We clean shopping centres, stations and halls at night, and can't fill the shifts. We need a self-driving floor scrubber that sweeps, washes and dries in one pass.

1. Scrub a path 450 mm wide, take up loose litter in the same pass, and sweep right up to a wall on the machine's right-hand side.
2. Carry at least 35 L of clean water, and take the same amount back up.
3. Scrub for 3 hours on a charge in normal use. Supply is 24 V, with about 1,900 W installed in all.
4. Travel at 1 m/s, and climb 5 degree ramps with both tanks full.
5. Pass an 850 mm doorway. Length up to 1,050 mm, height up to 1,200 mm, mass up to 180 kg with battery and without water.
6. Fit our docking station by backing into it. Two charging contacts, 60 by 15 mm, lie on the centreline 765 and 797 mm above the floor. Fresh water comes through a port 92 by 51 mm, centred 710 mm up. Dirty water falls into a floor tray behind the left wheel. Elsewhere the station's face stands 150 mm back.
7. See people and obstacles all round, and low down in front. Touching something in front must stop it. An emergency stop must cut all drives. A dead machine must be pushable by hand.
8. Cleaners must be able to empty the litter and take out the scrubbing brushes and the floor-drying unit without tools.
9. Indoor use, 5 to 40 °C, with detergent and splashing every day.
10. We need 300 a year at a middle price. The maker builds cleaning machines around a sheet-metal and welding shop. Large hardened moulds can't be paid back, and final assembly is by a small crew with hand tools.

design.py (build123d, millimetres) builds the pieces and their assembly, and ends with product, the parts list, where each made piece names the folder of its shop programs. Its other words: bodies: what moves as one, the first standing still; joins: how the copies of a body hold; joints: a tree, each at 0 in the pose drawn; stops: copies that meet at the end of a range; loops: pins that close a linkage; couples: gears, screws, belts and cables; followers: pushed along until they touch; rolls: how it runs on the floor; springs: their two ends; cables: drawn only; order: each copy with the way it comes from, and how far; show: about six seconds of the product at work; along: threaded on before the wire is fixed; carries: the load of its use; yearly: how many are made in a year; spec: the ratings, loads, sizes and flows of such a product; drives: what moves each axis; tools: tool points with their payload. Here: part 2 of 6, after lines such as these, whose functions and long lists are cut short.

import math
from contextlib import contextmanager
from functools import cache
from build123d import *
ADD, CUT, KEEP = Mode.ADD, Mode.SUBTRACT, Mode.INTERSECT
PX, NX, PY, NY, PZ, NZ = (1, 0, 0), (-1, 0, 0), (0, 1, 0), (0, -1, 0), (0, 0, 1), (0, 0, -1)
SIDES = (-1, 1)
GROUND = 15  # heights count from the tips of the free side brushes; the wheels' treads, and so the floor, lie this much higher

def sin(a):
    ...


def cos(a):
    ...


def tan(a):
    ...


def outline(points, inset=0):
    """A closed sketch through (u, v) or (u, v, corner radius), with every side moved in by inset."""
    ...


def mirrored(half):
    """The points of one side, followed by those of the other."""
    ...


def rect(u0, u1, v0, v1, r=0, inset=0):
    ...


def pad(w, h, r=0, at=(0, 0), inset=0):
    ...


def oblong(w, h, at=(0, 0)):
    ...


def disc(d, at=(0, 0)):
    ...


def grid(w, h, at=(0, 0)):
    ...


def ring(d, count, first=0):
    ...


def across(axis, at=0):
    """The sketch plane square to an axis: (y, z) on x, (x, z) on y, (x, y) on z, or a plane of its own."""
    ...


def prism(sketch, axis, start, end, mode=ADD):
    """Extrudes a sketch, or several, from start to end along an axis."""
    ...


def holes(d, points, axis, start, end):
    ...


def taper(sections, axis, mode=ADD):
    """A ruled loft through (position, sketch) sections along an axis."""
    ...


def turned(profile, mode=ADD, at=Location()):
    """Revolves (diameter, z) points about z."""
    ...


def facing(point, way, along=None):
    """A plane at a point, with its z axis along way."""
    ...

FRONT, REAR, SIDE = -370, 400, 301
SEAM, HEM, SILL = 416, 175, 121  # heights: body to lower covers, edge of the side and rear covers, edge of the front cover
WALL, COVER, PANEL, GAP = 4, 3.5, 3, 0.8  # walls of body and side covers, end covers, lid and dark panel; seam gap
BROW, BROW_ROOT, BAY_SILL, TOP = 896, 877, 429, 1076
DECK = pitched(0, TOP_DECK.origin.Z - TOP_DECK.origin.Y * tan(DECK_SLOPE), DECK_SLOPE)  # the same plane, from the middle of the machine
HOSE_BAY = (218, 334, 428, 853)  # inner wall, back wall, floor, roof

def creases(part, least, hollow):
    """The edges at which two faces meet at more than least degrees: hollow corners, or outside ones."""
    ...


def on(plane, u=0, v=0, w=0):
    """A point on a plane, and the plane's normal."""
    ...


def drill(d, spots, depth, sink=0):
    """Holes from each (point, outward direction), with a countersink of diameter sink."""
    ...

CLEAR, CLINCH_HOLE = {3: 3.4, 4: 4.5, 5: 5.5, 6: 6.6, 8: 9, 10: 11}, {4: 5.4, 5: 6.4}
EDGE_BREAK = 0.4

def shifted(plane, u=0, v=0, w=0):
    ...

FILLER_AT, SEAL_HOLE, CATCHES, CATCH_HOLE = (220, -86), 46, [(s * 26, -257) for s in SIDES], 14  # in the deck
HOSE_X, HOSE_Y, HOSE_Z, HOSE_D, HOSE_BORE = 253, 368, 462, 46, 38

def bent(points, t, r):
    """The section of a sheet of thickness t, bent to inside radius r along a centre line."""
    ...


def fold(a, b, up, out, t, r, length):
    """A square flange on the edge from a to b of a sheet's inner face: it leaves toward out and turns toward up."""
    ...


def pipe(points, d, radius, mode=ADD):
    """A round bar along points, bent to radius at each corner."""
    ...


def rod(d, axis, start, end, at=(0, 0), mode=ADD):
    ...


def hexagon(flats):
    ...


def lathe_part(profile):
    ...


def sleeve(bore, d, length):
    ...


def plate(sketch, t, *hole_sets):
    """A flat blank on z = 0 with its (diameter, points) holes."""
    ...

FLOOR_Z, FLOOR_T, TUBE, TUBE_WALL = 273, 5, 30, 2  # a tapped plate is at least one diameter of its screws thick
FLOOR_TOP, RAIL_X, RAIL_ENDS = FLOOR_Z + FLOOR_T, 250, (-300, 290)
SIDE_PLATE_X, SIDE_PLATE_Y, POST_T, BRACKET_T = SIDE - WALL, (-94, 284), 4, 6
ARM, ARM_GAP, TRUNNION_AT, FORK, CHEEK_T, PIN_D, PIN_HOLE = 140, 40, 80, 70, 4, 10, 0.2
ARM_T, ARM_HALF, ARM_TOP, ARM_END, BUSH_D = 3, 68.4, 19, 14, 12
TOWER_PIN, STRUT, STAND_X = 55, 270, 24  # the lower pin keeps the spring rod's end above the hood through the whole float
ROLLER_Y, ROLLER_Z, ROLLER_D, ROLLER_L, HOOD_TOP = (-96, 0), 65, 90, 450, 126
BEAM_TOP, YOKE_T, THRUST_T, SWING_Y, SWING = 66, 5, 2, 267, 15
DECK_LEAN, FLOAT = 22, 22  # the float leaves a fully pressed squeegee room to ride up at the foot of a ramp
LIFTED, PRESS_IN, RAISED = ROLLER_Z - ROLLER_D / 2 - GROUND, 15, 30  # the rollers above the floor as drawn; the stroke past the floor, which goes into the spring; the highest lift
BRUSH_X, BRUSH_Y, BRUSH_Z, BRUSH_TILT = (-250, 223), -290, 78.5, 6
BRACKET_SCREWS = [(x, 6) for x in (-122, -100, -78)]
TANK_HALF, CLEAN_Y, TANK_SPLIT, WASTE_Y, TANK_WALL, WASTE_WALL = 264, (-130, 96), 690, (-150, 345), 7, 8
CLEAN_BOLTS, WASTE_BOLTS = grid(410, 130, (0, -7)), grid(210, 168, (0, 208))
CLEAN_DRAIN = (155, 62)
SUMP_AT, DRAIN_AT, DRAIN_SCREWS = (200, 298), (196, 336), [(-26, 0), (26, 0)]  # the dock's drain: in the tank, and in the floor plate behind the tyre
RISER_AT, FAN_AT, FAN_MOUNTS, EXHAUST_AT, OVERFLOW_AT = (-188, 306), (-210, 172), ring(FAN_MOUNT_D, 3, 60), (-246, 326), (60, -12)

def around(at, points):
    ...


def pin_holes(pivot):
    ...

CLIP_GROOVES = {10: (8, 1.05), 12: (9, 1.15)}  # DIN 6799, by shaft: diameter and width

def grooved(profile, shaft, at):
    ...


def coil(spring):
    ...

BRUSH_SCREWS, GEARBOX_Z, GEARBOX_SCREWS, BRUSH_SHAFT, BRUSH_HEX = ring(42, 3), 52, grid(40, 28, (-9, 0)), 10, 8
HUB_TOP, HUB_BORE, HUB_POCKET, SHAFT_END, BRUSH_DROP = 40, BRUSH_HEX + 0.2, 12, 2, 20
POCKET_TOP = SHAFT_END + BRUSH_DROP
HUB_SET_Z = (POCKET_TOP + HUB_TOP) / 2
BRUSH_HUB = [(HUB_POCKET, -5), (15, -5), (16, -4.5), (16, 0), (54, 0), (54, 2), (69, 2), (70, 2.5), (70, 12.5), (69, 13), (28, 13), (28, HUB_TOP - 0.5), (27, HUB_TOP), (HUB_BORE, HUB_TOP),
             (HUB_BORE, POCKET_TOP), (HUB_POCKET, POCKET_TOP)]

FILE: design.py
def make_brush_hub():
    """It is set down the shaft's hexagon by hand as the tufts wear, and locked by a set screw on a flat. The bent tufts follow the floor."""
    with BuildPart() as hub:
        turned(BRUSH_HUB)
        prism(hexagon(HUB_BORE), "z", POCKET_TOP, HUB_TOP, CUT)
        holes(5, BRUSH_SCREWS, "z", 0, 13)
        holes(6, [(0, HUB_SET_Z)], "y", 0, 15)
    return hub.part


def make_brush_gearmotor():
    with BuildPart() as motor:
        prism(rect(-38, 20, -20, 20, 5), "z", 0, 36)
        rod(32, "x", -98, -38, (3, 19))
        rod(12, "x", -102, -98, (3, 19))
        rod(BRUSH_SHAFT + 0.1, "z", 0, 30, mode=CUT)
        holes(4, GEARBOX_SCREWS, "z", 0, 10)
    return motor.part


def flatted_shaft(d, start, end, flat):
    """A motor shaft along z with a flat 1 deep on +x, between the two values of flat."""
    with BuildPart() as shaft:
        rod(d - 0.02, "z", start, end)
        prism(rect(d / 2 - 1, d, -d, d), "z", *flat, CUT)
    return shaft.part


def make_brush_shaft():
    with BuildPart() as shaft:
        rod(BRUSH_SHAFT, "z", HUB_TOP, GEARBOX_Z + 29.9)
        prism(hexagon(BRUSH_HEX), "z", SHAFT_END, HUB_TOP)
        rod(5, "z", SHAFT_END, SHAFT_END + 12, mode=CUT)
    return shaft.part


def make_brush_bracket():
    """The web stands beside the gearbox; the foot is tilted, the top flange level."""
    t, r, web = BRACKET_T, BRACKET_T, 27
    tilted = Plane(Rot(0, BRUSH_TILT, 0)).offset(GEARBOX_Z)
    foot = [tilted.from_local_coords((x, web, r)) for x in (-42, 21)]
    top = [Vector(x, web, FLOOR_Z - BRUSH_Z - t - r) for x in (-66, -134)]
    with BuildPart() as bracket:
        corners = [*foot, foot[1] + tilted.z_dir * 22, top[0] - Vector(0, 0, 14), *top, top[1] - Vector(0, 0, 22), foot[0] + tilted.z_dir * 14]
        prism(outline([(p.X, p.Z) for p in corners]), "y", web, web + t)
        fold(*foot, NY, -tilted.z_dir, t, r, 42)
        fold(*top, NY, PZ, t, r, 28)
        holes(CLEAR[4], GEARBOX_SCREWS, tilted, -t, 0)
        rod(12, tilted, -t, 0, mode=CUT)
        holes(CLEAR[5], BRACKET_SCREWS, "z", top[0].Z, top[0].Z + t + r)
    return bracket.part


# ---------------------------------------------------------------- lifts
GRIP, EYE_GRIP, TRUNNION = 2 * (FORK + CHEEK_T), 2 * (STAND_X + CHEEK_T), 20
ROD_END, COLLAR, LUG = -175, 5, 16  # along the strut, from the actuator's eye
SEAT = -STRUT + TRUNNION / 2
SPRING_ROD = [(0, ROD_END + 14), (6.6, ROD_END + 14), (8, ROD_END + 13.3), (8, ROD_END), (26, ROD_END), (26, ROD_END - COLLAR), (16, ROD_END - COLLAR), (16, SEAT + FLOAT),
              (9.9, SEAT + FLOAT), (9.9, SEAT - TRUNNION), (8, SEAT - TRUNNION), (8, SEAT - TRUNNION - 12.3), (6.6, SEAT - TRUNNION - 13), (0, SEAT - TRUNNION - 13)]
THREAD_RELIEF, RELIEF_D = 2.5, 6.2
LIFT_SPRING = dict(wire=2.5, outer=24, active_coils=12, free_length=100, fitted_length=ROD_END - COLLAR - SEAT)
STOP_RADIUS = 50
PIN_PLAY, PIN_END = 0.5, 3.5  # end float at each clip; length past the cheek


def pin_profile(d, grip):
    half = grip / 2 + PIN_END
    return [(0, -half), (d - 1, -half), (d, 0.5 - half), (d, half - 0.5), (d - 1, half), (0, half)]


def clipped_pin(d, grip):
    """Bright bar with a groove for an E-clip at each end, about its middle."""
    root, width = CLIP_GROOVES[d]
    with BuildPart() as pin:
        turned(pin_profile(d, grip))
        for s in SIDES:
            near, far = s * (grip / 2 + PIN_PLAY), s * (grip / 2 + PIN_PLAY + width)
            turned([(root, near), (d + 1, near), (d + 1, far), (root, far)], CUT)
    return pin.part


def make_link_pin():
    return clipped_pin(PIN_D, GRIP)


def make_eye_pin():
    return clipped_pin(PIN_D, EYE_GRIP)


def make_eye_spacer():
    return sleeve(11, 14, STAND_X - LUG / 2 - 0.8)


def make_lift_arm():
    """A channel from its fixed pin along y."""
    x, z = ARM_HALF - ARM_T / 2, ARM_TOP - ARM_T / 2
    with BuildPart() as arm:
        prism(bent([(-x, -ARM_END), (-x, z), (x, z), (x, -ARM_END)], ARM_T, ARM_T), "y", -ARM_END, ARM + ARM_END)
        prism(outline([(-ARM_END, -ARM_END, 12), (ARM + ARM_END, -ARM_END, 12), (ARM + ARM_END, 30), (-ARM_END, 30)]), "x", -FORK, FORK, KEEP)
        prism(rect(-20, 20, 32, 116, 10), "z", ARM_TOP - ARM_T, ARM_TOP, CUT)
        holes(BUSH_D, [(y, 0) for y in (0, TRUNNION_AT, ARM)], "x", -FORK, FORK)
    return arm.part


def make_bush():
    return lathe_part([(PIN_D + 0.08, -ARM_T), (BUSH_D, -ARM_T), (BUSH_D, 0), (18, 0), (18, 1), (PIN_D + 0.08, 1)])


def make_tower():
    x = FORK + CHEEK_T / 2
    top = TOWER_PIN + ARM_GAP + 14
    with BuildPart() as tower:
        prism(bent([(-x, top), (-x, CHEEK_T / 2), (x, CHEEK_T / 2), (x, top)], CHEEK_T, 5), "y", -28, 28)
        prism(outline(mirrored([(28, -1), (28, 24), (14, top, 12)])), "x", -GRIP, GRIP, KEEP)
        holes(PIN_D + PIN_HOLE, pin_holes((0, TOWER_PIN)), "x", -GRIP, GRIP)
        holes(CLEAR[10], [(0, 0)], "z", 0, CHEEK_T)
        holes(CLEAR[8], [(STOP_RADIUS, 0)], "z", 0, CHEEK_T)
    return tower.part


TRUNNION_HALF, TRUNNION_SHOULDER = ARM_HALF - ARM_T - 0.2, 4.5


def make_trunnion():
    with BuildPart() as bar:
        prism(pad(TRUNNION, TRUNNION), "x", -TRUNNION_HALF, TRUNNION_HALF)
        holes(BUSH_D, [(0, 0)], "z", -TRUNNION, TRUNNION)
        for s in SIDES:
            turned([(0, 1), (8, 1), (8, -16), (6.8, -16), (6.8, -17.9), (0, -19.9)], CUT, facing((s * TRUNNION_HALF, 0, 0), (s, 0, 0)).location)
    return bar.part


def make_spring_rod():
    with BuildPart() as spring_rod:
        turned(SPRING_ROD)
        for z in (ROD_END, SEAT - TRUNNION - THREAD_RELIEF):
            turned([(RELIEF_D, z), (8.5, z), (8.5, z + THREAD_RELIEF), (RELIEF_D, z + THREAD_RELIEF)], CUT)
        holes(4, [(0, ROD_END - COLLAR - 8)], "x", -10, 10)  # for a tommy bar
    return spring_rod.part


def make_lift_spring():
    return coil(LIFT_SPRING)


def make_actuator():
    with BuildPart() as actuator:
        prism(outline([(-10, 10, 9.9), (10, 10, 9.9), (10, -14), (-10, -14)]), "x", -LUG / 2, LUG / 2)
        holes(PIN_D + 0.1, [(0, 0)], "x", -LUG, LUG)
        prism(rect(-20, 20, -20, 56, 16), "z", -48, -14)
        rod(28, "z", -150, -48)
        rod(36, "z", -108, -48, (0, 36))
        rod(18.1, "z", -150, -40, mode=CUT)
    return actuator.part


def make_actuator_rod():
    return lathe_part([(8, ROD_END), (18, ROD_END), (18, -65), (0, -65), (0, ROD_END + 18), (8, ROD_END + 18)])


def shoulder_screw(d, length, thread, thread_length):
    """ISO 7379, from the face under its head."""
    with BuildPart() as screw:
        turned([(0, -length - thread_length), (thread, -length - thread_length), (thread, -length), (d - 0.03, -length), (d - 0.03, 0), (d + 5, 0), (d + 5, 0.65 * d, 0.6), (0, 0.65 * d)])
        prism(hexagon(d / 2), "z", 0.25 * d, d, CUT)
    return screw.part


# ---------------------------------------------------------------- scrub deck: its depth, inside and drive
HOOD_T, HOOD_HALF, HOOD_Y, END_T, END_LOW, MOTOR_Z = 2, 230, (-146, 93), 5, ROLLER_Z - 27, 171  # nothing hard reaches the floor, even at the end of the stroke
END_FACE, HOOD_LOW = HOOD_HALF + END_T, 68
HOPPER_Y, HOPPER_Z, HOPPER_T, HOPPER_KNOB, TONGUE = (50, 89), (45, 106, 122), 1.2, (70, 131), (70, 75)
SPRAY, SPRAY_WALL, SPRAY_AT, SPRAY_INLET, NOZZLES = 12, 1.5, (-132, HOOD_TOP - HOOD_T - 6), -105, range(-200, 201, 40)
SPRAY_HOLE, NIPPLE_WAY = 8, 18  # the nipple's seat in the bar; the hole in the hood that passes it and its weld
CARTRIDGE_D, CARTRIDGE_SCREWS, MOTOR_SCREWS, GUARD_SCREWS, DOOR_KNOBS = 35, ring(45, 3, 90), grid(64, 64), [(-35.5, 30), (35.5, 30)], [(-28, 68), (28, 68)]
BEARING_D, SHAFT_D, BEARING_W, BEARINGS, DOG = 28, 12, 8, (-35, -4), (17, -55, -39)  # 6001; the dog: across flats, from, to
BEARING_SEAT, FLANGE_D = BEARING_D + 0.02, 54  # H7: the outer rings slide in
CARTRIDGE = [(BEARING_D + 1, -35), (CARTRIDGE_D - 1.1, -35), (CARTRIDGE_D - 0.1, -34.5), (CARTRIDGE_D - 0.1, 0), (FLANGE_D, 0), (FLANGE_D, 3.5), (FLANGE_D - 1, 4), (BEARING_D + 1, 4), (BEARING_SEAT, 3.5), (BEARING_SEAT, -4),
             (24, -4), (24, -27), (BEARING_SEAT, -27), (BEARING_SEAT, -34.5)]
JOURNAL, SHAFT_CLIP = SHAFT_D + 0.01, BEARINGS[1] + BEARING_W + 0.15  # m5: only the inner rings, which turn under the load, are tight
STUB_SHAFT = [(0, DOG[1]), (17, DOG[1]), (20, DOG[1] + 1.5), (20, DOG[2]), (16, DOG[2]), (16, BEARINGS[0]), (JOURNAL, BEARINGS[0]), (JOURNAL, 4), (SHAFT_D - 0.02, 5)]
PULLEY_Z, BIG_PULLEY, SMALL_PULLEY, RIB, RIBS, RIB_DEPTH, RIB_ROOT, BELT_T = (8, 30, 40), 42, 22, 2.34, 8, 2, 0.4, 2  # ISO 9982 section PJ; the belt is stretched on
PULLEY_BORE = {BIG_PULLEY: 10, SMALL_PULLEY: SHAFT_D}
MOTOR_HUB_Z, PULLEY_SET_Z = 0, {BIG_PULLEY: 35, SMALL_PULLEY: 5}  # the small pulley's hub faces the motor
PULLEY_SEAT = PULLEY_BORE[BIG_PULLEY] - 0.02  # its shoulder keeps the pulley off the screw heads
ROLLER_SHAFT = [*STUB_SHAFT, (SHAFT_D - 0.02, PULLEY_Z[0]), (PULLEY_SEAT, PULLEY_Z[0]), (PULLEY_SEAT, PULLEY_Z[2] - 0.5), (PULLEY_SEAT - 1, PULLEY_Z[2]), (0, PULLEY_Z[2])]
IDLER_SHAFT = [*STUB_SHAFT, (SHAFT_D - 0.02, 7.5), (SHAFT_D - 1, 8), (0, 8)]
DRIVE_SIDES = (1, -1)  # the front roller is driven from +x, the rear one from -x
GUARD_DEPTH, GUARD_WALL, GUARD_NOTCH, DRAFT, SHUT_OFF_LEAN = 44, 2, (25, 5), 1, 5


def make_hood():
    h = HOOD_T / 2
    with BuildPart() as hood:
        prism(bent([(HOOD_Y[0] + h, HOOD_LOW), (HOOD_Y[0] + h, HOOD_TOP - h), (HOOD_Y[1] - h, HOOD_TOP - h), (HOOD_Y[1] - h, 60)], HOOD_T, HOOD_T), "x", -HOOD_HALF, HOOD_HALF)
        holes(NIPPLE_WAY, [(SPRAY_INLET, SPRAY_AT[0])], "z", HOOD_TOP - HOOD_T, HOOD_TOP)
    return hood.part


# The deck's front keeps the spray in. A round shroud on one side and the apron's wing on the other lead what the side brushes throw to the open middle.
SHROUD_AT, SHROUD_R, SHROUD_Z = (-105, -62), 120, (50, 118)
SHROUD_HALF = math.degrees(math.acos((SHROUD_AT[1] - HOOD_Y[0]) / (SHROUD_R - HOOD_T)))  # to each side of its crown, where it meets the hood
APRON_Y, APRON_Z, WING_X, WING_ANGLE, WING_STEP = SHROUD_AT[1] - SHROUD_R - HOOD_T, (42, 91), 62, 15, (46, 3)
APRON_STEPS, APRON_HOLES = [(-73, 70), (-59, 64)], [(x, 50) for x in (-54, 28)]  # the steps follow the shroud's rim
WING = facing((WING_X, APRON_Y, 0), (sin(WING_ANGLE), -cos(WING_ANGLE), 0), (cos(WING_ANGLE), sin(WING_ANGLE), 0))  # its outer face, from the bend; v is the height
WING_L = (HOOD_Y[0] - APRON_Y - HOOD_T * cos(WING_ANGLE)) / sin(WING_ANGLE)
# Shroud and wing each carry a rubber skirt on a steel strip. Its slots go up over two pins behind the wall, and a toggle latch draws it home by a third
CARRIER_PLAY, CARRIER_LOW, SLOT_RISE, RUBBER_T, RUBBER_Z = 0.2, 36, 5, 3, (22, 46)
CARRIER_FACE = HOOD_T + CARRIER_PLAY  # behind the wall's outer face
KEYHOLE_SHANK, KEYHOLE_NECK, KEYHOLE_HEAD, HANGER_L, CATCH_L, CATCH_Z = 6.4, 4, 6, HOOD_T + 2 * CARRIER_PLAY, 10, 42
SHROUD_PINS, SHROUD_PIN_Z, SHROUD_LATCH, SHROUD_SKIRT_HALF = (-28, 28), 57, -7, 42  # degrees from the crown
WING_PINS, WING_PIN_Z, WING_LATCH, FLAP_ENDS, FLAP_SLITS, FLAP_SLIT = (54, 112), 50, 31, (6, 138), range(60, 135, 6), (2, 24)  # along the wing
# The latch, from the catch pin on the wall's face, y up and z outward: its lever's pivot, its bail's eyes, and the bar under the pin. Shut, the eyes lie 7 degrees past centre.
TOGGLE_PIVOT, BAIL_EYE, BAIL_BAR, BAIL_HALF, BAIL_WIRE, TOGGLE_T, TOGGLE_OPEN = (8, 7), (15, 7), (-3, 5.6), 9, 2, 1.2, 70
TOGGLE_SCREWS = [(0, 33), (0, 44)]


def round_shroud(angle, z, depth=0):
    """The plane that touches the shroud at an angle from its crown, or lies depth behind its face."""
    way = Vector(sin(angle), -cos(angle), 0)
    return facing(Vector(*SHROUD_AT, z) + way * (SHROUD_R - depth), way, (cos(angle), sin(angle), 0))


def shroud_band(depth, t, half, low, high):
    """Adds a rolled strip that lies depth behind the shroud's face."""
    outer, inner = ([round_shroud(a, 0, d).origin for a in (-half, 0, half)] for d in (depth, depth + t))
    prism(curved_strip(inner, outer), "z", low, high)


def curved_strip(a, b):
    """The sketch between two arcs, each through three points."""
    return Face(Wire([Edge.make_three_point_arc(*a), Edge.make_line(a[2], b[2]), Edge.make_three_point_arc(*b[::-1]), Edge.make_line(b[0], a[0])]))


def hanger_slot(at=(0, 0)):
    """It is open above, and its floor meets the pin."""
    w = KEYHOLE_NECK + 0.4
    return rect(at[0] - w / 2, at[0] + w / 2, at[1] - KEYHOLE_NECK / 2, at[1] + 4 * SLOT_RISE, w / 2)


SHROUD_HANGERS, WING_HANGERS = [round_shroud(a, SHROUD_PIN_Z) for a in SHROUD_PINS], [shifted(WING, u, WING_PIN_Z) for u in WING_PINS]
TOGGLES = {"shroud": round_shroud(SHROUD_LATCH, CATCH_Z), "apron": shifted(WING, WING_LATCH, CATCH_Z)}


def make_shroud():
    with BuildPart() as shroud:
        shroud_band(0, HOOD_T, SHROUD_HALF, *SHROUD_Z)
        drill(KEYHOLE_SHANK, [on(p) for p in SHROUD_HANGERS], HOOD_T + 1)
        drill(3, [on(TOGGLES["shroud"], *p) for p in TOGGLE_SCREWS], HOOD_T + 1)
    return shroud.part


def make_shroud_cap():
    """About the shroud's axis."""
    half = SHROUD_R * sin(SHROUD_HALF)
    return plate(disc(2 * SHROUD_R) & rect(-half, half, -2 * SHROUD_R, HOOD_Y[0] - SHROUD_AT[1]), HOOD_T)


def make_apron():
    (low, high), left, h = APRON_Z, SHROUD_AT[0], HOOD_T / 2
    knee, tip = WING_X - h * tan(WING_ANGLE / 2), WING.from_local_coords((WING_L, 0, -h))
    with BuildPart() as apron:
        prism(bent([(left, APRON_Y + h), (knee, APRON_Y + h), (tip.X, tip.Y)], HOOD_T, HOOD_T), "z", low, high)
        prism(rect(WING_STEP[0], WING_L, high, high + WING_STEP[1]), WING, -HOOD_T, 0)
        for x, z in APRON_STEPS:
            prism(rect(left - 10, x, 0, z, 1), "y", APRON_Y, APRON_Y + HOOD_T, CUT)
        holes(4, APRON_HOLES, "y", APRON_Y, APRON_Y + HOOD_T)
        prism(oblong(KEYHOLE_NECK + 2, 16, (0, -4.5)), TOGGLES["apron"], -HOOD_T, 0, CUT)  # passes the catch pin
        drill(KEYHOLE_SHANK, [on(p) for p in WING_HANGERS], HOOD_T + 1)
        drill(3, [on(TOGGLES["apron"], *p) for p in TOGGLE_SCREWS], HOOD_T + 1)
    return apron.part


def make_skirt_carrier():
    with BuildPart() as carrier:
        shroud_band(CARRIER_FACE, HOOD_T, SHROUD_SKIRT_HALF, CARRIER_LOW, SHROUD_PIN_Z + SLOT_RISE)
        for plane in SHROUD_HANGERS:
            prism(hanger_slot(), plane, -3 * HOOD_T, 0, CUT)
        drill(KEYHOLE_SHANK, [on(TOGGLES["shroud"])], 3 * HOOD_T)
    return carrier.part


def make_shroud_skirt():
    with BuildPart() as skirt:
        shroud_band(CARRIER_FACE + HOOD_T, RUBBER_T, SHROUD_SKIRT_HALF, *RUBBER_Z)
    return skirt.part


def make_flap_carrier():
    """Drawn along the wing and up, like its flap."""
    blank = rect(*FLAP_ENDS, CARRIER_LOW, WING_PIN_Z + SLOT_RISE, 2) - [hanger_slot((u, WING_PIN_Z)) for u in WING_PINS]
    return plate(blank, HOOD_T, (KEYHOLE_SHANK, [(WING_LATCH, CATCH_Z)]))


def make_flap():
    """Its fingers let in the litter that the brush in front of it throws."""
    return plate(rect(*FLAP_ENDS, *RUBBER_Z) - [pad(*FLAP_SLIT, at=(u, RUBBER_Z[0])) for u in FLAP_SLITS], RUBBER_T)


def keyhole_pin(length):
    """From its clinched end, which lies flush in the sheet; its knurl is drawn as a plain oversize"""
    knurl, neck, head = KEYHOLE_SHANK + 0.15, HOOD_T + length, HOOD_T + length + 2
    return lathe_part([(0, 0), (knurl, 0), (knurl, HOOD_T), (KEYHOLE_NECK, HOOD_T), (KEYHOLE_NECK, neck), (KEYHOLE_HEAD, neck), (KEYHOLE_HEAD, head, 0.8), (0, head)])


def make_toggle_base():
    """The bail's bar slides on its two runners."""
    y, z = TOGGLE_PIVOT
    with BuildPart() as base:
        prism(rect(-14, 14, y - 3, APRON_Z[1] - CATCH_Z, 2), "z", 0, TOGGLE_T)
        prism(outline([(y - 3, 0), (y + 3, 0), (y + 3, z + 3, 3), (y - 3, z + 3, 3)]), "x", -4, 4)
        rod(3, "x", -7, 7, TOGGLE_PIVOT)
        prism([rect(s * 7.4, s * 10.6, -7, y - 2) for s in SIDES], "z", 0, BAIL_BAR[1] - BAIL_WIRE / 2)
        holes(CLEAR[3], TOGGLE_SCREWS, "z", 0, TOGGLE_T)
    return base.part


def make_toggle_lever():
    (y, z), top = TOGGLE_PIVOT, TOGGLE_PIVOT[1] + 4.5
    with BuildPart() as lever:
        for s in SIDES:
            prism(outline([(y - 3.5, z - 3.5, 3), (y + 6, z - 3.5), (y + 10, TOGGLE_T), (y + 13, TOGGLE_T), (y + 13, top), (y - 3.5, top, 3)]), "x", s * 4.2, s * 7)
        prism(rect(-13, 13, y + 9, y + 17, 2), "z", top - 1.5, top)
        holes(3.05, [TOGGLE_PIVOT], "x", -7, 7)
        holes(BAIL_WIRE + 0.05, [BAIL_EYE], "x", -7, 7)
    return lever.part


def make_toggle_bail():
    with BuildPart() as bail:
        half = [(3, *BAIL_EYE), (BAIL_HALF, *BAIL_EYE), (BAIL_HALF, *BAIL_BAR)]
        pipe(mirrored(half), BAIL_WIRE, 1.5)
    return bail.part


def make_spray_bar():
    with BuildPart() as bar:
        prism(pad(SPRAY, SPRAY, 2), "x", -HOOD_HALF, HOOD_HALF)
        prism(pad(SPRAY, SPRAY, 2, inset=SPRAY_WALL), "x", -HOOD_HALF, HOOD_HALF, CUT)
        holes(1.5, [(x, 0) for x in NOZZLES], "z", -SPRAY, 0)
        holes(SPRAY_HOLE, [(SPRAY_INLET, 0)], "z", 0, SPRAY)
    return bar.part


NIPPLE = [(6, -SPRAY_WALL), (SPRAY_HOLE - 0.1, -SPRAY_WALL), (SPRAY_HOLE - 0.1, 0), (SPRAY, 0), (SPRAY, 4), (11, 4), (11, 23), (9, 28), (6, 28)]
NIPPLE_NECK = (10, 4, 22)  # diameter, from, to: the 10 hose lies behind the barb


def make_spray_nipple():
    d, low, high = NIPPLE_NECK
    with BuildPart() as nipple:
        turned(NIPPLE)
        turned([(d, low), (12, low), (12, high), (d, high)], CUT)
    return nipple.part

def deck_end(side):
    """Drawn in (y, z) of the machine: one roller's drive, and the other's way out."""
    drive, idle = ROLLER_Y[::side]
    front, rear, top, clear = HOOD_Y[0], HOOD_Y[1] + 3, MOTOR_Z + 44, ROLLER_D / 2 + 2
    with BuildPart() as end:
        prism([outline([(front, END_LOW, 34), (rear, END_LOW, 4), (rear, HOOD_TOP + 28, 8), (front, HOOD_TOP + 28, 5)]), rect(drive - 44, drive + 44, 130, top, 8)], "z", 0, END_T)
        prism(outline([(idle - clear, 0), (idle + clear, 0), (idle + clear, ROLLER_Z + clear, clear), (idle - clear, ROLLER_Z + clear, clear)]), "z", 0, END_T, CUT)
        if side > 0:
            prism(pad(9, 9, 2, TONGUE), "z", 0, END_T, CUT)
        else:
            prism([rect(front - 1, idle, 0, 90), rect(HOPPER_Y[0] - 1, HOPPER_Y[1] + 1, HOPPER_Z[0] - 0.3, HOPPER_Z[2] + 1)], "z", 0, END_T, CUT)
            holes(5, [HOPPER_KNOB], "z", 0, END_T)
        holes(CARTRIDGE_D, [(drive, ROLLER_Z)], "z", 0, END_T)
        prism([oblong(50.4, 55, (drive, MOTOR_Z)), *[oblong(CLEAR[5], 10, p) for p in around((drive, MOTOR_Z), MOTOR_SCREWS)]], "z", 0, END_T, CUT)  # slots set the belt
        holes(4, around((drive, ROLLER_Z), CARTRIDGE_SCREWS + GUARD_SCREWS), "z", 0, END_T)
        holes(5, around((idle, ROLLER_Z), DOOR_KNOBS), "z", 0, END_T)
    return end.part


def make_left_deck_end():
    return deck_end(1)


def make_right_deck_end():
    return deck_end(-1)


def make_idler_door():
    low = END_LOW - ROLLER_Z
    return plate(outline(mirrored([(49, low, 36), (49, 52, 10), (38, 80, 8)])), END_T, (CARTRIDGE_D, [(0, 0)]), (4, CARTRIDGE_SCREWS), (5.2, DOOR_KNOBS))


def make_bearing_housing():
    with BuildPart() as housing:
        turned(CARTRIDGE)
        holes(CLEAR[4], CARTRIDGE_SCREWS, "z", 0, 4)
    return housing.part


RACE = [(16.4, 0), (16.4, 2.5), (17.1, 3), (17.1, 5), (16.4, 5.5), (16.4, BEARING_W)]  # where the balls run


def make_bearing_inner_ring():
    return lathe_part([(SHAFT_D, 0), *RACE, (SHAFT_D, BEARING_W)])


def make_bearing_outer_ring():
    return lathe_part([(BEARING_D, 0), *[(d + 0.02, z) for d, z in RACE], (BEARING_D, BEARING_W)])


def stub_shaft(profile):
    with BuildPart() as shaft:
        add(grooved(profile, SHAFT_D, SHAFT_CLIP))
        prism(disc(30) - hexagon(DOG[0]), "z", DOG[1], DOG[2], CUT)
    return shaft.part


def make_idler_shaft():
    return stub_shaft(IDLER_SHAFT)


def make_roller_shaft():
    with BuildPart() as shaft:
        add(stub_shaft(ROLLER_SHAFT))
        prism(rect(PULLEY_BORE[BIG_PULLEY] / 2 - 1, SHAFT_D, -SHAFT_D, SHAFT_D), "z", PULLEY_Z[1], PULLEY_Z[2], CUT)
    return shaft.part


RIB_Z = [sum(PULLEY_Z[:2]) / 2 + (k - (RIBS - 1) / 2) * RIB for k in range(RIBS)]


def pulley_profile(d):
    low, high, end = PULLEY_Z
    hub = [(24, high), (24, end - 0.5), (23, end)]
    if d == SMALL_PULLEY:
        low, end, hub = MOTOR_HUB_Z, high, []
    return [(PULLEY_BORE[d], low), (d - 1, low), (d, low + 0.5), (d, high - 0.5), (d - 1, high), *hub, (PULLEY_BORE[d], end)]


def pulley(d):
    with BuildPart() as wheel:
        turned(pulley_profile(d))
        for z in RIB_Z:
            mouth = RIB_ROOT / 2 + (RIB_DEPTH + 0.5) * tan(20)
            turned([(d + 1, z - mouth), (d - 2 * RIB_DEPTH, z - RIB_ROOT / 2), (d - 2 * RIB_DEPTH, z + RIB_ROOT / 2), (d + 1, z + mouth)], CUT)
        holes(5, [(0, PULLEY_SET_Z[d])], "x", 0, 13)
    return wheel.part


def make_roller_pulley():
    return pulley(BIG_PULLEY)


def make_motor_pulley():
    return pulley(SMALL_PULLEY)


def make_belt():
    """Its ribs are left out"""
    span = MOTOR_Z - ROLLER_Z
    lean = math.degrees(math.asin((BIG_PULLEY - SMALL_PULLEY) / 2 / span))
    with BuildPart() as belt:
        for grow, mode in ((BELT_T, ADD), (0, CUT)):
            big, small = BIG_PULLEY / 2 + grow, SMALL_PULLEY / 2 + grow
            half = [(big * (1 + sin(lean)) / cos(lean), -big, big), (small * (1 - sin(lean)) / cos(lean), span + small, small)]
            prism(outline(mirrored(half)), "z", RIB_Z[0] - RIB / 2, RIB_Z[-1] + RIB / 2, mode)
    return belt.part


def drafted(sketch, start, end, mode=ADD):
    """Along z, narrower toward end by the mould's draft; sketch takes an inset."""
    taper([(start, sketch(0)), (end, sketch(abs(end - start) * tan(DRAFT)))], "z", mode)


def guard_form(inset):
    with BuildPart() as form:
        drafted(lambda i: outline(mirrored([(43, END_LOW - ROLLER_Z, 26), (45, MOTOR_Z - ROLLER_Z + 44, 10)]), inset + i), 0, GUARD_DEPTH - inset)
        fillet(form.edges().group_by(Axis.Z)[-1], 3 - inset)
    return form.part


def guard_notch(mode=CUT):
    """It passes the bearing housing's flange, and lets water out."""
    taper([(z, pad(GUARD_NOTCH[0], 10, 0, (0, END_LOW - ROLLER_Z), z * tan(SHUT_OFF_LEAN))) for z in (0, GUARD_NOTCH[1])], "z", mode)


def make_belt_guard():
    with BuildPart() as guard:
        add(guard_form(0))
        add(guard_form(GUARD_WALL), mode=CUT)
        guard_notch()
        for p in GUARD_SCREWS:
            drafted(lambda i: pad(12.6, 10.6, 3, (p[0] + math.copysign(1, p[0]), p[1]), i), GUARD_DEPTH - 2, 0)
            drafted(lambda i: disc(CLEAR[4] + 2 * (GUARD_DEPTH * tan(DRAFT) - i), p), 0, GUARD_DEPTH, CUT)
    return guard.part


def make_roller_motor():
    """z outward from its flange."""
    with BuildPart() as motor:
        prism(pad(80, 80, 8), "z", -14, 0)
        prism(outline([(u * 40, v * 40) for u, v in ring(2 / cos(22.5), 8, 22.5)]), "z", -104, -14)
        rod(70, "z", -122, -104)
        rod(50, "z", 0, 3)
        rod(SHAFT_D + 0.1, "z", -60, 3, mode=CUT)
        holes(5, MOTOR_SCREWS, "z", -14, 0)
    return motor.part


def make_motor_shaft():
    return flatted_shaft(SHAFT_D, -59.9 - END_T, PULLEY_Z[1] - 2, (MOTOR_HUB_Z, PULLEY_Z[1]))


def make_roller_brush():
    """z from the middle toward its drive."""
    rows, tufts, half = 12, 25, ROLLER_L / 2
    pitch = ROLLER_L / tufts
    with BuildPart() as row:
        prism([outline([(24, z - 4), (ROLLER_D / 2 - 0.1, z - 6.5), (ROLLER_D / 2 - 0.1, z + 6.5), (24, z + 4)]) for z in [(k + 0.5) * pitch - half for k in range(tufts)]], "y", -3, 3)
    with BuildPart() as brush:
        prism(outline(ring(54, rows, 180 / rows)), "z", -half, half)
        with PolarLocations(0, rows):
            add(row.part)
        for s, face in ((1, END_FACE), (-1, END_FACE + END_T)):
            rod(43, "z", s * (face + DOG[2] + 2), s * half, mode=CUT)
            prism(hexagon(DOG[0] + 0.4), "z", s * (face + DOG[1] - 1), s * half, CUT)
    return brush.part


def make_hopper():
    """Its floor is a sieve: the scrub water runs out ahead of the squeegee, and the debris stays."""
    h = HOPPER_T / 2
    (front, rear), (low, _, back) = HOPPER_Y, HOPPER_Z
    with BuildPart() as hopper:
        prism(bent([(front, low + h), (rear - h, low + h), (rear - h, back)], HOPPER_T, HOPPER_T), "x", -END_FACE, HOOD_HALF - 3)
        holes(3, [(x, (front + rear) / 2 + s * 7) for x in range(-216, 217, 12) for s in SIDES], "z", low, low + HOPPER_T)
    return hopper.part


def make_hopper_wall():
    """Drawn in x and z. The trough is too narrow for a brake's punch, so its front is welded on."""
    return plate(rect(-END_FACE, HOOD_HALF - 3, HOPPER_Z[0] + HOPPER_T, HOPPER_Z[1]), HOPPER_T)


def make_hopper_end():
    (front, rear), (low, lip, back) = HOPPER_Y, HOPPER_Z
    return plate(outline([(front, low), (rear, low), (rear, back), (rear - 20, back), (front, lip)]), 2, (8.1, [TONGUE]))


def make_hopper_peg():
    return plate(disc(8), 12)


def make_hopper_face():
    """With the deck fully raised it passes 10 under the side cover's hem."""
    return plate(rect(HOPPER_Y[0] - 2, HOPPER_Y[1] + 5, HOPPER_Z[0] - 4, HEM - (RAISED - LIFTED) - 10, 5), 2, (CLEAR[5], [HOPPER_KNOB]))


def star_knob(thread, length):
    """DIN 6336, from the face that bears."""
    with BuildPart() as knob:
        rod(thread, "z", -length, 0)
        rod(2.2 * thread, "z", 0, 1.6 * thread)
        rod(5 * thread, "z", 1.6 * thread, 3.2 * thread)
        holes(1.5 * thread, ring(5.7 * thread, 7), "z", 1.6 * thread, 4 * thread)
    return knob.part


# ---------------------------------------------------------------- squeegee: its section, curve and hitch
BEAM_FRONT, BEAM_REAR, FRONT_ARC, BEAM_HALF, BEAM_LOW = 396, 436, 1450, 358, 38
REAR_ARC = FRONT_ARC + BEAM_REAR - BEAM_FRONT
BEAM_WALL, BEAM_ROOF, BLADE_LOW, BLADE_TOP, BAND_Z, BAND_T = 7, 11, GROUND, 63, (34, 65.5), 1.5
FRONT_BLADE, REAR_BLADE, BLADE_HALF, BLADE_SCREW_Z = 3, 4, 379, 47
BLADE_SCREWS, NOTCHES, NOTCH = (-312, -186, -60, 60, 186, 312), range(-300, 301, 60), (6, 22)
STRAP_LOW, BAND_STUD, STUD_WAY = 30, (6, 10, 8), 9  # the rear band's lower edge; its studs: diameter, length, thread; the holes that they stand in
KNOB_X, CASTOR_X, GUIDE_ROLLER_X, NECK_BORE, THROAT, NECK_TOP = 110, 283, 343, 34, 30, 108
SUPPORT_D, SUPPORT_BACK, TAB_T, TAB_SPACER = 38, 55, 4, 12  # the spacers leave the wheels 13 of upward setting, for blade wear
TAB_Z = BEAM_TOP + TAB_SPACER
GUIDE_ROLLER_Z, ROLLER_SHOULDER = (83, 97), 25
GUIDE_ROLLER = [(8.1, 0), (71, 0), (73, 1), (73, 12), (69, 14), (16, 14), (16, 7.5), (8.1, 7.5)]
ROLL_Y, ROLL_Z, ROLL = 62, 40, 2  # from the swing pin and the beam's top to the roll pin; degrees each way
SWING_GRIP, SWING_BORE = YOKE_T + 2 * THRUST_T + 0.7, 24  # plate, powder and turned flanges leave 0.15 to 0.95 of end float
THRUST_WASHER = [(20.1, -2.2), (SWING_BORE - 0.6, -2.2), (SWING_BORE + 0.08, -1.8), (SWING_BORE + 0.08, 0), (56, 0), (56, THRUST_T), (20.9, THRUST_T), (20.1, THRUST_T - 0.4)]
SWING_PIN = [(0, -6), (54, -6), (56, -5), (56, 0), (19.9, 0), (19.9, SWING_GRIP), (10, SWING_GRIP), (10, 26.2), (8.4, 27), (0, 27)]
NECK = [(THROAT, -9), (NECK_BORE - 1.1, -9), (NECK_BORE - 0.1, -8.5), (NECK_BORE - 0.1, 0), (38, 0), (38, NECK_TOP - BEAM_TOP - 2), (36, NECK_TOP - BEAM_TOP), (THROAT, NECK_TOP - BEAM_TOP)]


def arc_y(x, crown, radius):
    return crown - radius + math.sqrt(radius ** 2 - x ** 2)


def beam_middle(x):
    return x, (arc_y(x, BEAM_FRONT, FRONT_ARC) + arc_y(x, BEAM_REAR, REAR_ARC)) / 2


def beam_plan(inset=0, end_inset=None):
    half = BEAM_HALF - (inset if end_inset is None else end_inset)
    front, rear = ([(x, arc_y(x, crown + s * inset, radius + s * inset)) for x in (-half, 0, half)] for crown, radius, s in ((BEAM_FRONT, FRONT_ARC, 1), (BEAM_REAR, REAR_ARC, -1)))
    return curved_strip(front, rear)


def blade_spot(x, rear, out=0, z=BLADE_SCREW_Z):
    """A point that lies out from a blade face, and the way out there. x runs along the front face."""
    crown, radius, s = (BEAM_REAR, REAR_ARC, 1) if rear else (BEAM_FRONT, FRONT_ARC, -1)
    way = Vector(math.sin(x / FRONT_ARC), math.cos(x / FRONT_ARC), 0)
    return Vector(0, crown - radius, z) + way * (radius + s * out), way * s


BEAM_DRAFT, TAB_SCREWS = 2, [s * CASTOR_X + k * 13 for s in SIDES for k in SIDES]


def beam_channel(mode=CUT, below=0):
    depth = BEAM_TOP - BEAM_ROOF - BEAM_LOW
    with BuildPart() as channel:
        taper([(BEAM_LOW + h, beam_plan(BEAM_WALL + h * tan(BEAM_DRAFT), 30 + h * tan(BEAM_DRAFT))) for h in (-below, depth)], "z")
        fillet(channel.faces().sort_by(Axis.Z)[-1].edges(), 3)
    add(channel.part, mode=mode)


def make_beam():
    with BuildPart() as beam:
        prism(beam_plan(), "z", BEAM_LOW, BEAM_TOP)
        chamfer(beam.edges().group_by(Axis.Z)[-1], EDGE_BREAK)
        beam_channel(below=1)
        roof = BEAM_TOP - BEAM_ROOF - 3
        holes(NECK_BORE, [beam_middle(0)], "z", BEAM_TOP - BEAM_ROOF + 1, BEAM_TOP)
        holes(THROAT, [beam_middle(0)], "z", roof, BEAM_TOP)
        holes(8, [beam_middle(s * KNOB_X) for s in SIDES], "z", roof + 2, BEAM_TOP)
        holes(5, [beam_middle(x) for x in TAB_SCREWS], "z", roof + 2, BEAM_TOP)
        holes(6, [beam_middle(s * GUIDE_ROLLER_X) for s in SIDES], "z", BEAM_LOW, BEAM_TOP)
        for d, rear in ((CLEAR[4], False), (STUD_WAY, True)):
            drill(d, [blade_spot(x, rear) for x in BLADE_SCREWS], BEAM_WALL + 1)
    return beam.part


def wrapped(rear, out, t, half, low, high, hole, notches=()):
    """A strip of thickness t that lies out from a blade face, half its length to each side."""
    with BuildPart() as strip:
        inner, outer = ([blade_spot(x, rear, o, 0)[0] for x in (-half, 0, half)] for o in (out, out + t))
        prism(curved_strip(inner, outer), "z", low, high)
        if hole:
            drill(hole, [blade_spot(x, rear, out + t) for x in BLADE_SCREWS], t + 1)
        for x in notches:
            prism(pad(*NOTCH), facing(*blade_spot(x, rear, out, low), blade_spot(x, rear)[1].cross(Vector(PZ))), -1, t + 1, CUT)
    return strip.part


REAR_HALF = FRONT_ARC * math.asin(BLADE_HALF / (REAR_ARC + REAR_BLADE))
STRIPS = {"front blade": (False, 0, FRONT_BLADE, BEAM_HALF + 4, BLADE_LOW, BLADE_TOP, CLEAR[4], NOTCHES), "rear blade": (True, 0, REAR_BLADE, REAR_HALF, BLADE_LOW, BLADE_TOP, BAND_STUD[0] + 2),
          "front band": (False, FRONT_BLADE, BAND_T, BEAM_HALF + 4, *BAND_Z, CLEAR[4]), "rear band": (True, REAR_BLADE, BAND_T, REAR_HALF, STRAP_LOW, BAND_Z[1], 0)}


def make_front_blade():
    return wrapped(*STRIPS["front blade"])


def make_rear_blade():
    return wrapped(*STRIPS["rear blade"])


def make_front_band():
    return wrapped(*STRIPS["front band"])


def make_rear_band():
    """A smooth strap, as wide as its blade. Screws from the front draw it in by the studs on its inner face, and so clamp both blades."""
    return wrapped(*STRIPS["rear band"])


def make_band_stud():
    """From its welded end."""
    d, length, thread = BAND_STUD
    return lathe_part([(0, 0), (d, 0), (d, length - 0.5), (d - 1, length), (4, length), (4, length - thread), (0, length - thread)])


def stop_slot(angle):
    """The way of a stop screw's head about a pin."""
    with BuildSketch() as slot:
        SlotArc(Edge.make_circle(STOP_RADIUS, start_angle=0.2 - angle, end_angle=angle - 0.2), 13.4)
    return slot.sketch


def hitch_flange():
    """The outline of the two flanges that the roll pin joins, in x and z."""
    return outline(mirrored([(66, -1), (66, ROLL_Z + 14, 12), (24, ROLL_Z + 30, 20)]))


def make_swing_link():
    """About the swing pin; its flange carries the roll pin."""
    h = YOKE_T / 2
    with BuildPart() as link:
        prism(bent([(-32, h), (ROLL_Y - h, h), (ROLL_Y - h, ROLL_Z + 30)], YOKE_T, YOKE_T), "x", -66, 66)
        prism(rect(-66, 66, -32, 2 * ROLL_Y, 20), "z", 0, 2 * ROLL_Z, KEEP)
        prism(hitch_flange(), "y", -32, ROLL_Y, KEEP)
        prism([disc(SWING_BORE), stop_slot(SWING)], "z", 0, YOKE_T, CUT)
        holes(CLEAR[10], [(0, ROLL_Z)], "y", ROLL_Y - YOKE_T, ROLL_Y)
        holes(CLEAR[8], [(STOP_RADIUS, ROLL_Z)], "y", ROLL_Y - YOKE_T, ROLL_Y)
    return link.part


def make_yoke():
    """About the swing pin. The knobs grip it in slots that are open to the rear, so that a squeegee that hooks a door frame pulls off."""
    knob, face, h = beam_middle(KNOB_X)[1] - SWING_Y, ROLL_Y + THRUST_T, YOKE_T / 2
    with BuildPart() as yoke:
        prism(bent([(face + h, ROLL_Z + 30), (face + h, h), (face + 20, h)], YOKE_T, YOKE_T), "x", -66, 66)
        prism(hitch_flange(), "y", face, face + 20, KEEP)
        prism(outline(mirrored([(66, face + 20), (KNOB_X + 26, knob - 16, 14), (KNOB_X + 26, knob + 14, 8), (KNOB_X - 22, knob + 14, 8), (40, face + 50, 30)])), "z", 0, YOKE_T)
        prism([oblong(CLEAR[8], 40 + CLEAR[8], (s * KNOB_X, knob + 20)) for s in SIDES], "z", 0, YOKE_T, CUT)
        prism([disc(SWING_BORE, (0, ROLL_Z)), Pos(0, ROLL_Z) * stop_slot(ROLL)], "y", face, face + YOKE_T, CUT)
    return yoke.part


def make_swing_pin():
    with BuildPart() as pin:
        turned(SWING_PIN)
        z = SWING_PIN[6][1]
        turned([(7.8, z), (10.5, z), (10.5, z + 3), (7.8, z + 3)], CUT)
        holes(5, ring(42, 2), "z", -6, 0)  # for a pin spanner
    return pin.part


def make_thrust_washer():
    """Its collar is pressed into the plate, one from each side: the pin runs on acetal, and no bare steel is left in the splash."""
    return lathe_part(THRUST_WASHER)


def make_neck():
    return lathe_part(NECK)


NECK_OUTLET, NECK_RISE, NECK_REACH = Vector(-cos(25), -sin(25), 0), 15, 40
CUFF_BORE = 36  # drawn free: soft cuffs and caps are stretched over 38


def make_neck_elbow():
    with BuildPart() as elbow:
        turned([(0, -14), (46, -14), (46, 35, 4), (0, 35)])
        rod(38, facing((0, 0, NECK_RISE), NECK_OUTLET), 0, NECK_REACH)
        turned([(0, -14), (CUFF_BORE, -14), (CUFF_BORE, 0), (33, 0), (33, 31), (0, 31)], CUT)
        rod(30, facing((0, 0, NECK_RISE), NECK_OUTLET), 0, NECK_REACH, mode=CUT)
    return elbow.part


def make_support_tab():
    """Drawn for +x, about the middle of the beam; the other one lies turned over."""
    x, y = beam_middle(CASTOR_X)
    screws = [(u - x, v - y) for u, v in map(beam_middle, TAB_SCREWS[2:])]
    return plate(outline([(-22, -6, 5), (22, -16, 5), (22, 12, 10), (12, SUPPORT_BACK + 11, 9), (-12, SUPPORT_BACK + 11, 9), (-22, 18, 10)]), TAB_T, (CLEAR[5], screws), (8, [(0, SUPPORT_BACK)]))


def make_support_fork():
    """About its axle."""
    with BuildPart() as fork:
        prism(outline(mirrored([(8, -8, 7), (12, 26)])), "x", -12, 12)
        prism(rect(-20, 20, -10, 22), "x", -9.3, 9.3, CUT)
        rod(6, "x", -15, 15)
        rod(8, "z", 26, 86)
    return fork.part


def make_support_wheel():
    return lathe_part([(6.1, -9), (SUPPORT_D, -9, 5), (SUPPORT_D, 9, 5), (6.1, 9)])


def make_guide_roller():
    return lathe_part(GUIDE_ROLLER)


def make_roller_spacer():
    return sleeve(9, 12, GUIDE_ROLLER_Z[0] - BEAM_TOP)


# ---------------------------------------------------------------- tanks and plumbing
TANK_EDGE, PIPE_D, PIPE_WALL, PIPE_BEND, SEAL_LIP, SEAL_L = 14, 38, 1.5, 76, 3, 13
G_QUARTER, G_HALF, G_TANK = 13, 21, 48  # ISO 228 threads G1/4, G1/2 and G1 1/2
WELL_HOLE, WELL_FLANGE, WELL_CORE = 12.5, 3, (-9, -17)  # well nuts in the dry roof: the hatch bears on their flanges
INSERT_D, INSERT_L, INSERT_FLANGE, INSERT_THREAD = 14, 16, 3, 15  # blind inserts in spin-welded bosses: the tanks stand on their brass flanges
INSERT_RIM, BOSS_RIM = 22, 36
CLEAN_LOW, COLUMN_AT, COLUMN_D, COLUMN_WAIST = FLOOR_TOP + INSERT_FLANGE, (0, 240), 72, 840
TANK_PAD, TANK_PADS = (70, 40, 12), [(s * 135, -80) for s in SIDES]  # the waste tank stands on the steel box; its front lies on these, whatever the clean tank's height
CLEAN_TOP, PAD_SEAT = TANK_SPLIT - 6, 2.5
DECK_GAP, ROOF_FOLD, ROOF_TAIL = 14, 230, 958  # the waste tank's roof follows the body's deck, then falls away under the console
DECK_SQUEEZE = 6  # the body's screw holes are drilled from its deck, so only the tank's 1% (3) and the body's wall (0.8) scatter the gap
ROOF = DECK.offset(-WALL - DECK_GAP)
RIDGE_FOOT, RIDGE_CREST, RIDGE_H = 36, 18, 45  # half widths and height of the hollow beam in its floor, which is also a baffle
CLEAN_PLAN = mirrored([(TANK_HALF, CLEAN_Y[0], 40), (TANK_HALF, CLEAN_Y[1], 40)])
FILLER_NOTCH = (193, -56)
WASTE_PLAN = [(-TANK_HALF, WASTE_Y[0], 40), (FILLER_NOTCH[0], WASTE_Y[0], 30), (*FILLER_NOTCH, 30), (TANK_HALF, FILLER_NOTCH[1], 30), (TANK_HALF, WASTE_Y[1] - 58, 30), (TANK_HALF - 58, WASTE_Y[1], 30),
              (30 - TANK_HALF, WASTE_Y[1], 30), (-TANK_HALF, WASTE_Y[1] - 30, 30)]
HATCH, HATCH_COVER, HATCH_KNOBS, GASKET_T, HATCH_T = (-188, 126, -88, 152, 40), (-220, 158, -108, 172, 44), grid(346, 160, (-31, 32)), 4.5, 8
FILLER_Z, OVERFLOW_TOP, OUTFALL_AT, STANDPIPE_TOP, STUB = (CLEAN_TOP - 16, 1016), CLEAN_TOP - TANK_WALL - 10, (222, 140), 936, 25
CLEAN_OUTLET, CLEAN_INLET = ((-52, CLEAN_Y[0], 308), NY), ((178, CLEAN_Y[1], 640), PY)
TANK_BOSSES, BOSS_HOLE, BOSS_L = [CLEAN_INLET, ((*CLEAN_DRAIN, CLEAN_LOW), NZ)], 28, 12  # G1/2, for the fill valve and the drain cock
FLOATS, FLOAT_HOLE = [((70, CLEAN_Y[0], 320), NY), ((70, CLEAN_Y[0], 655), NY), ((70, WASTE_Y[0], 880), NY)], 22  # clean water low and full, waste water full
FLOAT_D, SPIGOT_D, SPOUT, SPOUT_Z, SPOUT_L = 16, 16, Vector(0.6, -0.8, 0), 924, 155  # the spout's lip is 26 above the full level
INLET_AT, INLET_LOW, CONNECTOR_D, CONNECTOR_L, CONNECTOR_GASKET = (-188, 296), TANK_SPLIT - 32, 66, 21, 2
CONNECTOR_Z = TANK_SPLIT + WASTE_WALL + 0.8 * CONNECTOR_GASKET
SPOUT_FRAME = facing((*INLET_AT, SPOUT_Z), PZ, SPOUT)
INLET_LINE = [(*INLET_AT, INLET_LOW), (*INLET_AT, SPOUT_Z), tuple(on(SPOUT_FRAME, SPOUT_L)[0])]
OUTFALL_LINE = [(*OUTFALL_AT, TANK_SPLIT + SEAL_L), (*OUTFALL_AT, HOSE_Z), (HOSE_X, 280, HOSE_Z), (HOSE_X, HOSE_BAY[1] - WALL - 2, HOSE_Z)]
RIB_SECTION, BUTTRESS = [(-26, 0, 30), (-9, 8, 30), (9, 8, 30), (26, 0, 30)], [(-40, 0, 22), (-24, 74, 22), (24, 74, 22), (40, 0, 22)]  # along the wall, into it, radius
CLEAN_RIBS = [(x, y, RIB_SECTION) for x in (-125, 0, 125) for y in CLEAN_Y]
WASTE_RIBS = [*[(s * 122, y, RIB_SECTION) for s in SIDES for y in WASTE_Y], *[(-TANK_HALF, y, RIB_SECTION) for y in (-5, 100, 205)], (TANK_HALF, 220, RIB_SECTION), (TANK_HALF, 42, BUTTRESS)]


def ribbed(plan, ribs):
    """A tank's plan with an upright stiffening groove at each (x, y, section) of ribs."""
    points = []
    for corner, following in zip(plan, plan[1:] + plan[:1]):
        start = Vector(*corner[:2])
        way = (Vector(*following[:2]) - start).normalized()
        inward = Vector(PZ).cross(way)
        points.append(corner)
        for at, section in sorted(((Vector(x, y) - start).dot(way), section) for x, y, section in ribs if abs((Vector(x, y) - start).dot(inward)) < 0.1):
            points += [(*tuple(start + way * (at + u) + inward * v)[:2], r) for u, v, r in section]
    return points


def clean_form(inset):
    with BuildPart() as form:
        prism(outline(ribbed(CLEAN_PLAN, CLEAN_RIBS), inset), "z", CLEAN_LOW + inset, CLEAN_TOP - inset)
        fillet(creases(form.part, 20, False), TANK_EDGE - inset)
        for at in TANK_PADS:
            taper([(CLEAN_TOP - PAD_SEAT - inset + h, pad(*TANK_PAD[:2], 5, at, -1 - h - inset * tan(22.5))) for h in (0, 2 * PAD_SEAT)], "z", CUT)
    return form.part


@cache
def waste_form(inset):
    """Against the vacuum, a column keeps floor and roof apart, a ridge carries the floor from it to the front wall, and a buttress carries the hatch's rim."""
    front, d, top = WASTE_Y[0] - 20, COLUMN_D + 2 * inset, ROOF.origin.Z + 25
    brow, crest = (ROOF.from_local_coords((0, y, 0)) for y in (front, ROOF_FOLD))
    tail = crest + (Vector(0, WASTE_Y[1], ROOF_TAIL) - crest) * 1.2
    side = [(brow.Y, TANK_SPLIT), (tail.Y, TANK_SPLIT), (tail.Y, tail.Z), (crest.Y, crest.Z, 40), (brow.Y, brow.Z)]
    ridge = outline(mirrored([(RIDGE_FOOT + 30, TANK_SPLIT - 20), (RIDGE_FOOT + 30, TANK_SPLIT), (RIDGE_FOOT, TANK_SPLIT, TANK_EDGE), (RIDGE_CREST, TANK_SPLIT + RIDGE_H, 16)]), -inset)
    with BuildPart() as form:
        prism(outline(ribbed(WASTE_PLAN, WASTE_RIBS), inset), "z", TANK_SPLIT - 20, top)
        prism(outline(side, inset), "x", -SIDE, SIDE, KEEP)
        prism(ridge, "y", front, COLUMN_AT[1], CUT)
        revolve(across("y", COLUMN_AT[1]) * (ridge & rect(0, SIDE, 0, top)).face(), Axis((*COLUMN_AT, 0), PZ), 180, mode=CUT)
        turned([(0, TANK_SPLIT), (d, TANK_SPLIT), (d - 8, COLUMN_WAIST), (d, top), (0, top)], CUT, Pos(*COLUMN_AT, 0) * Rot(0, 0, 90))
        fillet(creases(form.part, 20, False), TANK_EDGE - inset)
    return form.part


def upward(points, z):
    return [((*p, z), PZ) for p in points]


def downward(points, z):
    return [((*p, z), NZ) for p in points]


def make_clean_tank():
    with BuildPart() as tank:
        add(clean_form(0))
        add(clean_form(TANK_WALL), mode=CUT)
        drill(SEAL_HOLE, upward([FILLER_AT], CLEAN_TOP) + downward([OVERFLOW_AT], CLEAN_LOW), TANK_WALL + 1)
        drill(SPIGOT_D, [CLEAN_OUTLET], TANK_WALL + 1)
        drill(BOSS_HOLE, TANK_BOSSES + downward(CLEAN_BOLTS, CLEAN_LOW), TANK_WALL + 1)
        drill(FLOAT_HOLE, FLOATS[:2], TANK_WALL + 1)
    return tank.part


def make_waste_tank():
    with BuildPart() as tank:
        add(waste_form(0))
        add(waste_form(WASTE_WALL), mode=CUT)
        prism(rect(*HATCH), "z", ROOF_TAIL, TOP, CUT)
        drill(SEAL_HOLE, downward([FAN_AT, OUTFALL_AT], TANK_SPLIT), WASTE_WALL + 1)
        drill(G_TANK + 1, downward([INLET_AT], TANK_SPLIT), WASTE_WALL + 1)
        drill(BOSS_HOLE, downward([SUMP_AT, *WASTE_BOLTS], TANK_SPLIT), WASTE_WALL + 1)
        drill(FLOAT_HOLE, FLOATS[2:], WASTE_WALL + 1)
        drill(WELL_HOLE, [on(ROOF, *p) for p in HATCH_KNOBS], WASTE_WALL + 1)
    return tank.part


def make_tank_insert():
    """Its knurl and undercut are left out"""
    floor = INSERT_FLANGE - INSERT_THREAD
    return lathe_part([(8, INSERT_FLANGE), (INSERT_RIM, INSERT_FLANGE), (INSERT_RIM, 0), (INSERT_D, 0), (INSERT_D, -INSERT_L), (0, -INSERT_L), (0, floor), (8, floor)])


def make_insert_boss():
    """It comes with the insert moulded in, and is spin welded into a drilled hole. It is closed on the wet side, so no thread passes through a floor."""
    rim, end = INSERT_FLANGE - 0.5, -INSERT_L - 5
    return lathe_part([(0, -INSERT_L), (INSERT_D, -INSERT_L), (INSERT_D, 0), (INSERT_RIM, 0), (INSERT_RIM, rim), (BOSS_RIM, rim), (BOSS_RIM, 0), (BOSS_HOLE, 0), (BOSS_HOLE, -WASTE_WALL),
                       (BOSS_HOLE - 4, end, 3), (0, end)])


def make_tank_pad():
    """Closed-cell foam, drawn free."""
    return plate(pad(*TANK_PAD[:2], 5), TANK_PAD[2])


def make_well_nut():
    """Drawn unswollen"""
    d, (near, far) = WELL_HOLE + 1, WELL_CORE
    return lathe_part([(6.4, WELL_FLANGE), (17, WELL_FLANGE), (17, 0), (d, 0), (d, -WASTE_WALL), (WELL_HOLE - 0.5, near - 1), (WELL_HOLE - 0.5, far), (9, far), (9, near), (6.4, near)])


def make_well_nut_core():
    return lathe_part([(6, WELL_CORE[0]), (9, WELL_CORE[0]), (9, WELL_CORE[1]), (6, WELL_CORE[1])])


def tank_seal(tube, hole):
    """Drawn free: the tube squeezes it against the hole by a quarter. Its nose leads it in, and its lip catches behind the wall."""
    bore, d, lip = tube - (hole - tube) / 6, hole + (hole - tube) / 6, -WASTE_WALL - 1
    return lathe_part([(bore, SEAL_LIP), (hole + 6, SEAL_LIP), (hole + 6, 0), (d, 0), (d, lip), (hole + 3, lip), (hole - 2, -SEAL_L), (bore, -SEAL_L)])


def make_pipe_seal():
    return tank_seal(PIPE_D, SEAL_HOLE)


def make_float_seal():
    return tank_seal(FLOAT_D, FLOAT_HOLE)


def spigot(hole, barb):
    """Its barbs are left out"""
    return lathe_part([(barb - 3, -TANK_WALL), (hole, -TANK_WALL), (hole, 0), (hole + 8, 0), (hole + 8, 3), (barb, 3), (barb, STUB), (barb - 3, STUB)])


def make_water_spigot():
    return spigot(SPIGOT_D, 10)


def make_drain_spigot():
    return spigot(28, 25)


def make_tank_boss():
    return lathe_part([(G_HALF, -TANK_WALL), (BOSS_HOLE, -TANK_WALL), (BOSS_HOLE, 0), (BOSS_RIM, 0), (BOSS_RIM, 3), (30, 3), (30, BOSS_L), (G_HALF, BOSS_L)])


STRAINER_COCK, DRAIN_COCK = (G_QUARTER, 7, 15), (G_HALF, 14, 45)  # thread, bore, and from the thread's shoulder to the ball
COCK_THREAD, COCK_END = 9, 31  # the length of its thread; from the ball to the end of its barb


def cock(thread, bore, ball):
    with BuildPart() as valve:
        d, barb = thread + 9, bore + 3
        turned([(bore, -COCK_THREAD), (thread, -COCK_THREAD), (thread, 0), (d, 0), (d, ball + 15), (barb, ball + 15), (barb, ball + COCK_END), (bore, ball + COCK_END)])
        rod(bore + 8, "x", bore / 2 + 1, d / 2 + 4, (0, ball))
        rod(bore - 1.95, "x", 0, d, (0, ball), CUT)
        with Locations((0, 0, ball)):
            Sphere(0.8 * bore + 0.03, mode=CUT)
    return valve.part


def cock_handle(thread, bore, _):
    """About its ball, which the valve's body holds captive."""
    with BuildPart() as handle:
        neck = (thread + 9) / 2 + 4.2
        Sphere(0.8 * bore)
        rod(bore - 2, "z", 0, neck + 3)
        prism(oblong(thread + 20, 5), "z", neck, neck + 12)
        rod(bore, "x", -bore, bore, mode=CUT)
    return handle.part


def barbed(d, wall, length):
    """The outline of a shank that snaps into a hole of diameter d; its second barb takes a wall that has come out thicker."""
    shank = d - 0.05
    return [(shank, -length), (shank, -wall - 4), (d + 1, -wall - 1), (shank, -wall - 1), (d + 1, -wall - 0.3), (shank, -wall - 0.3), (shank, 0)]


def make_float_switch():
    with BuildPart() as switch:
        turned([(0, -75), (FLOAT_D, -75), (FLOAT_D, -35), (8, -35), (8, -20), (FLOAT_D, -20), (FLOAT_D, SEAL_LIP), (0, SEAL_LIP)])
        prism(hexagon(22), "z", SEAL_LIP, 8)
    return switch.part


def make_hatch_gasket():
    """Closed-cell foam, drawn free: the hatch squeezes it down to the well nuts' flanges."""
    with BuildPart() as gasket:
        add(plate(rect(*HATCH_COVER), GASKET_T, (18, HATCH_KNOBS)))
        prism(rect(*HATCH), "z", 0, GASKET_T, CUT)
    return gasket.part


def make_hatch():
    return plate(rect(*HATCH_COVER), HATCH_T, (8, HATCH_KNOBS))
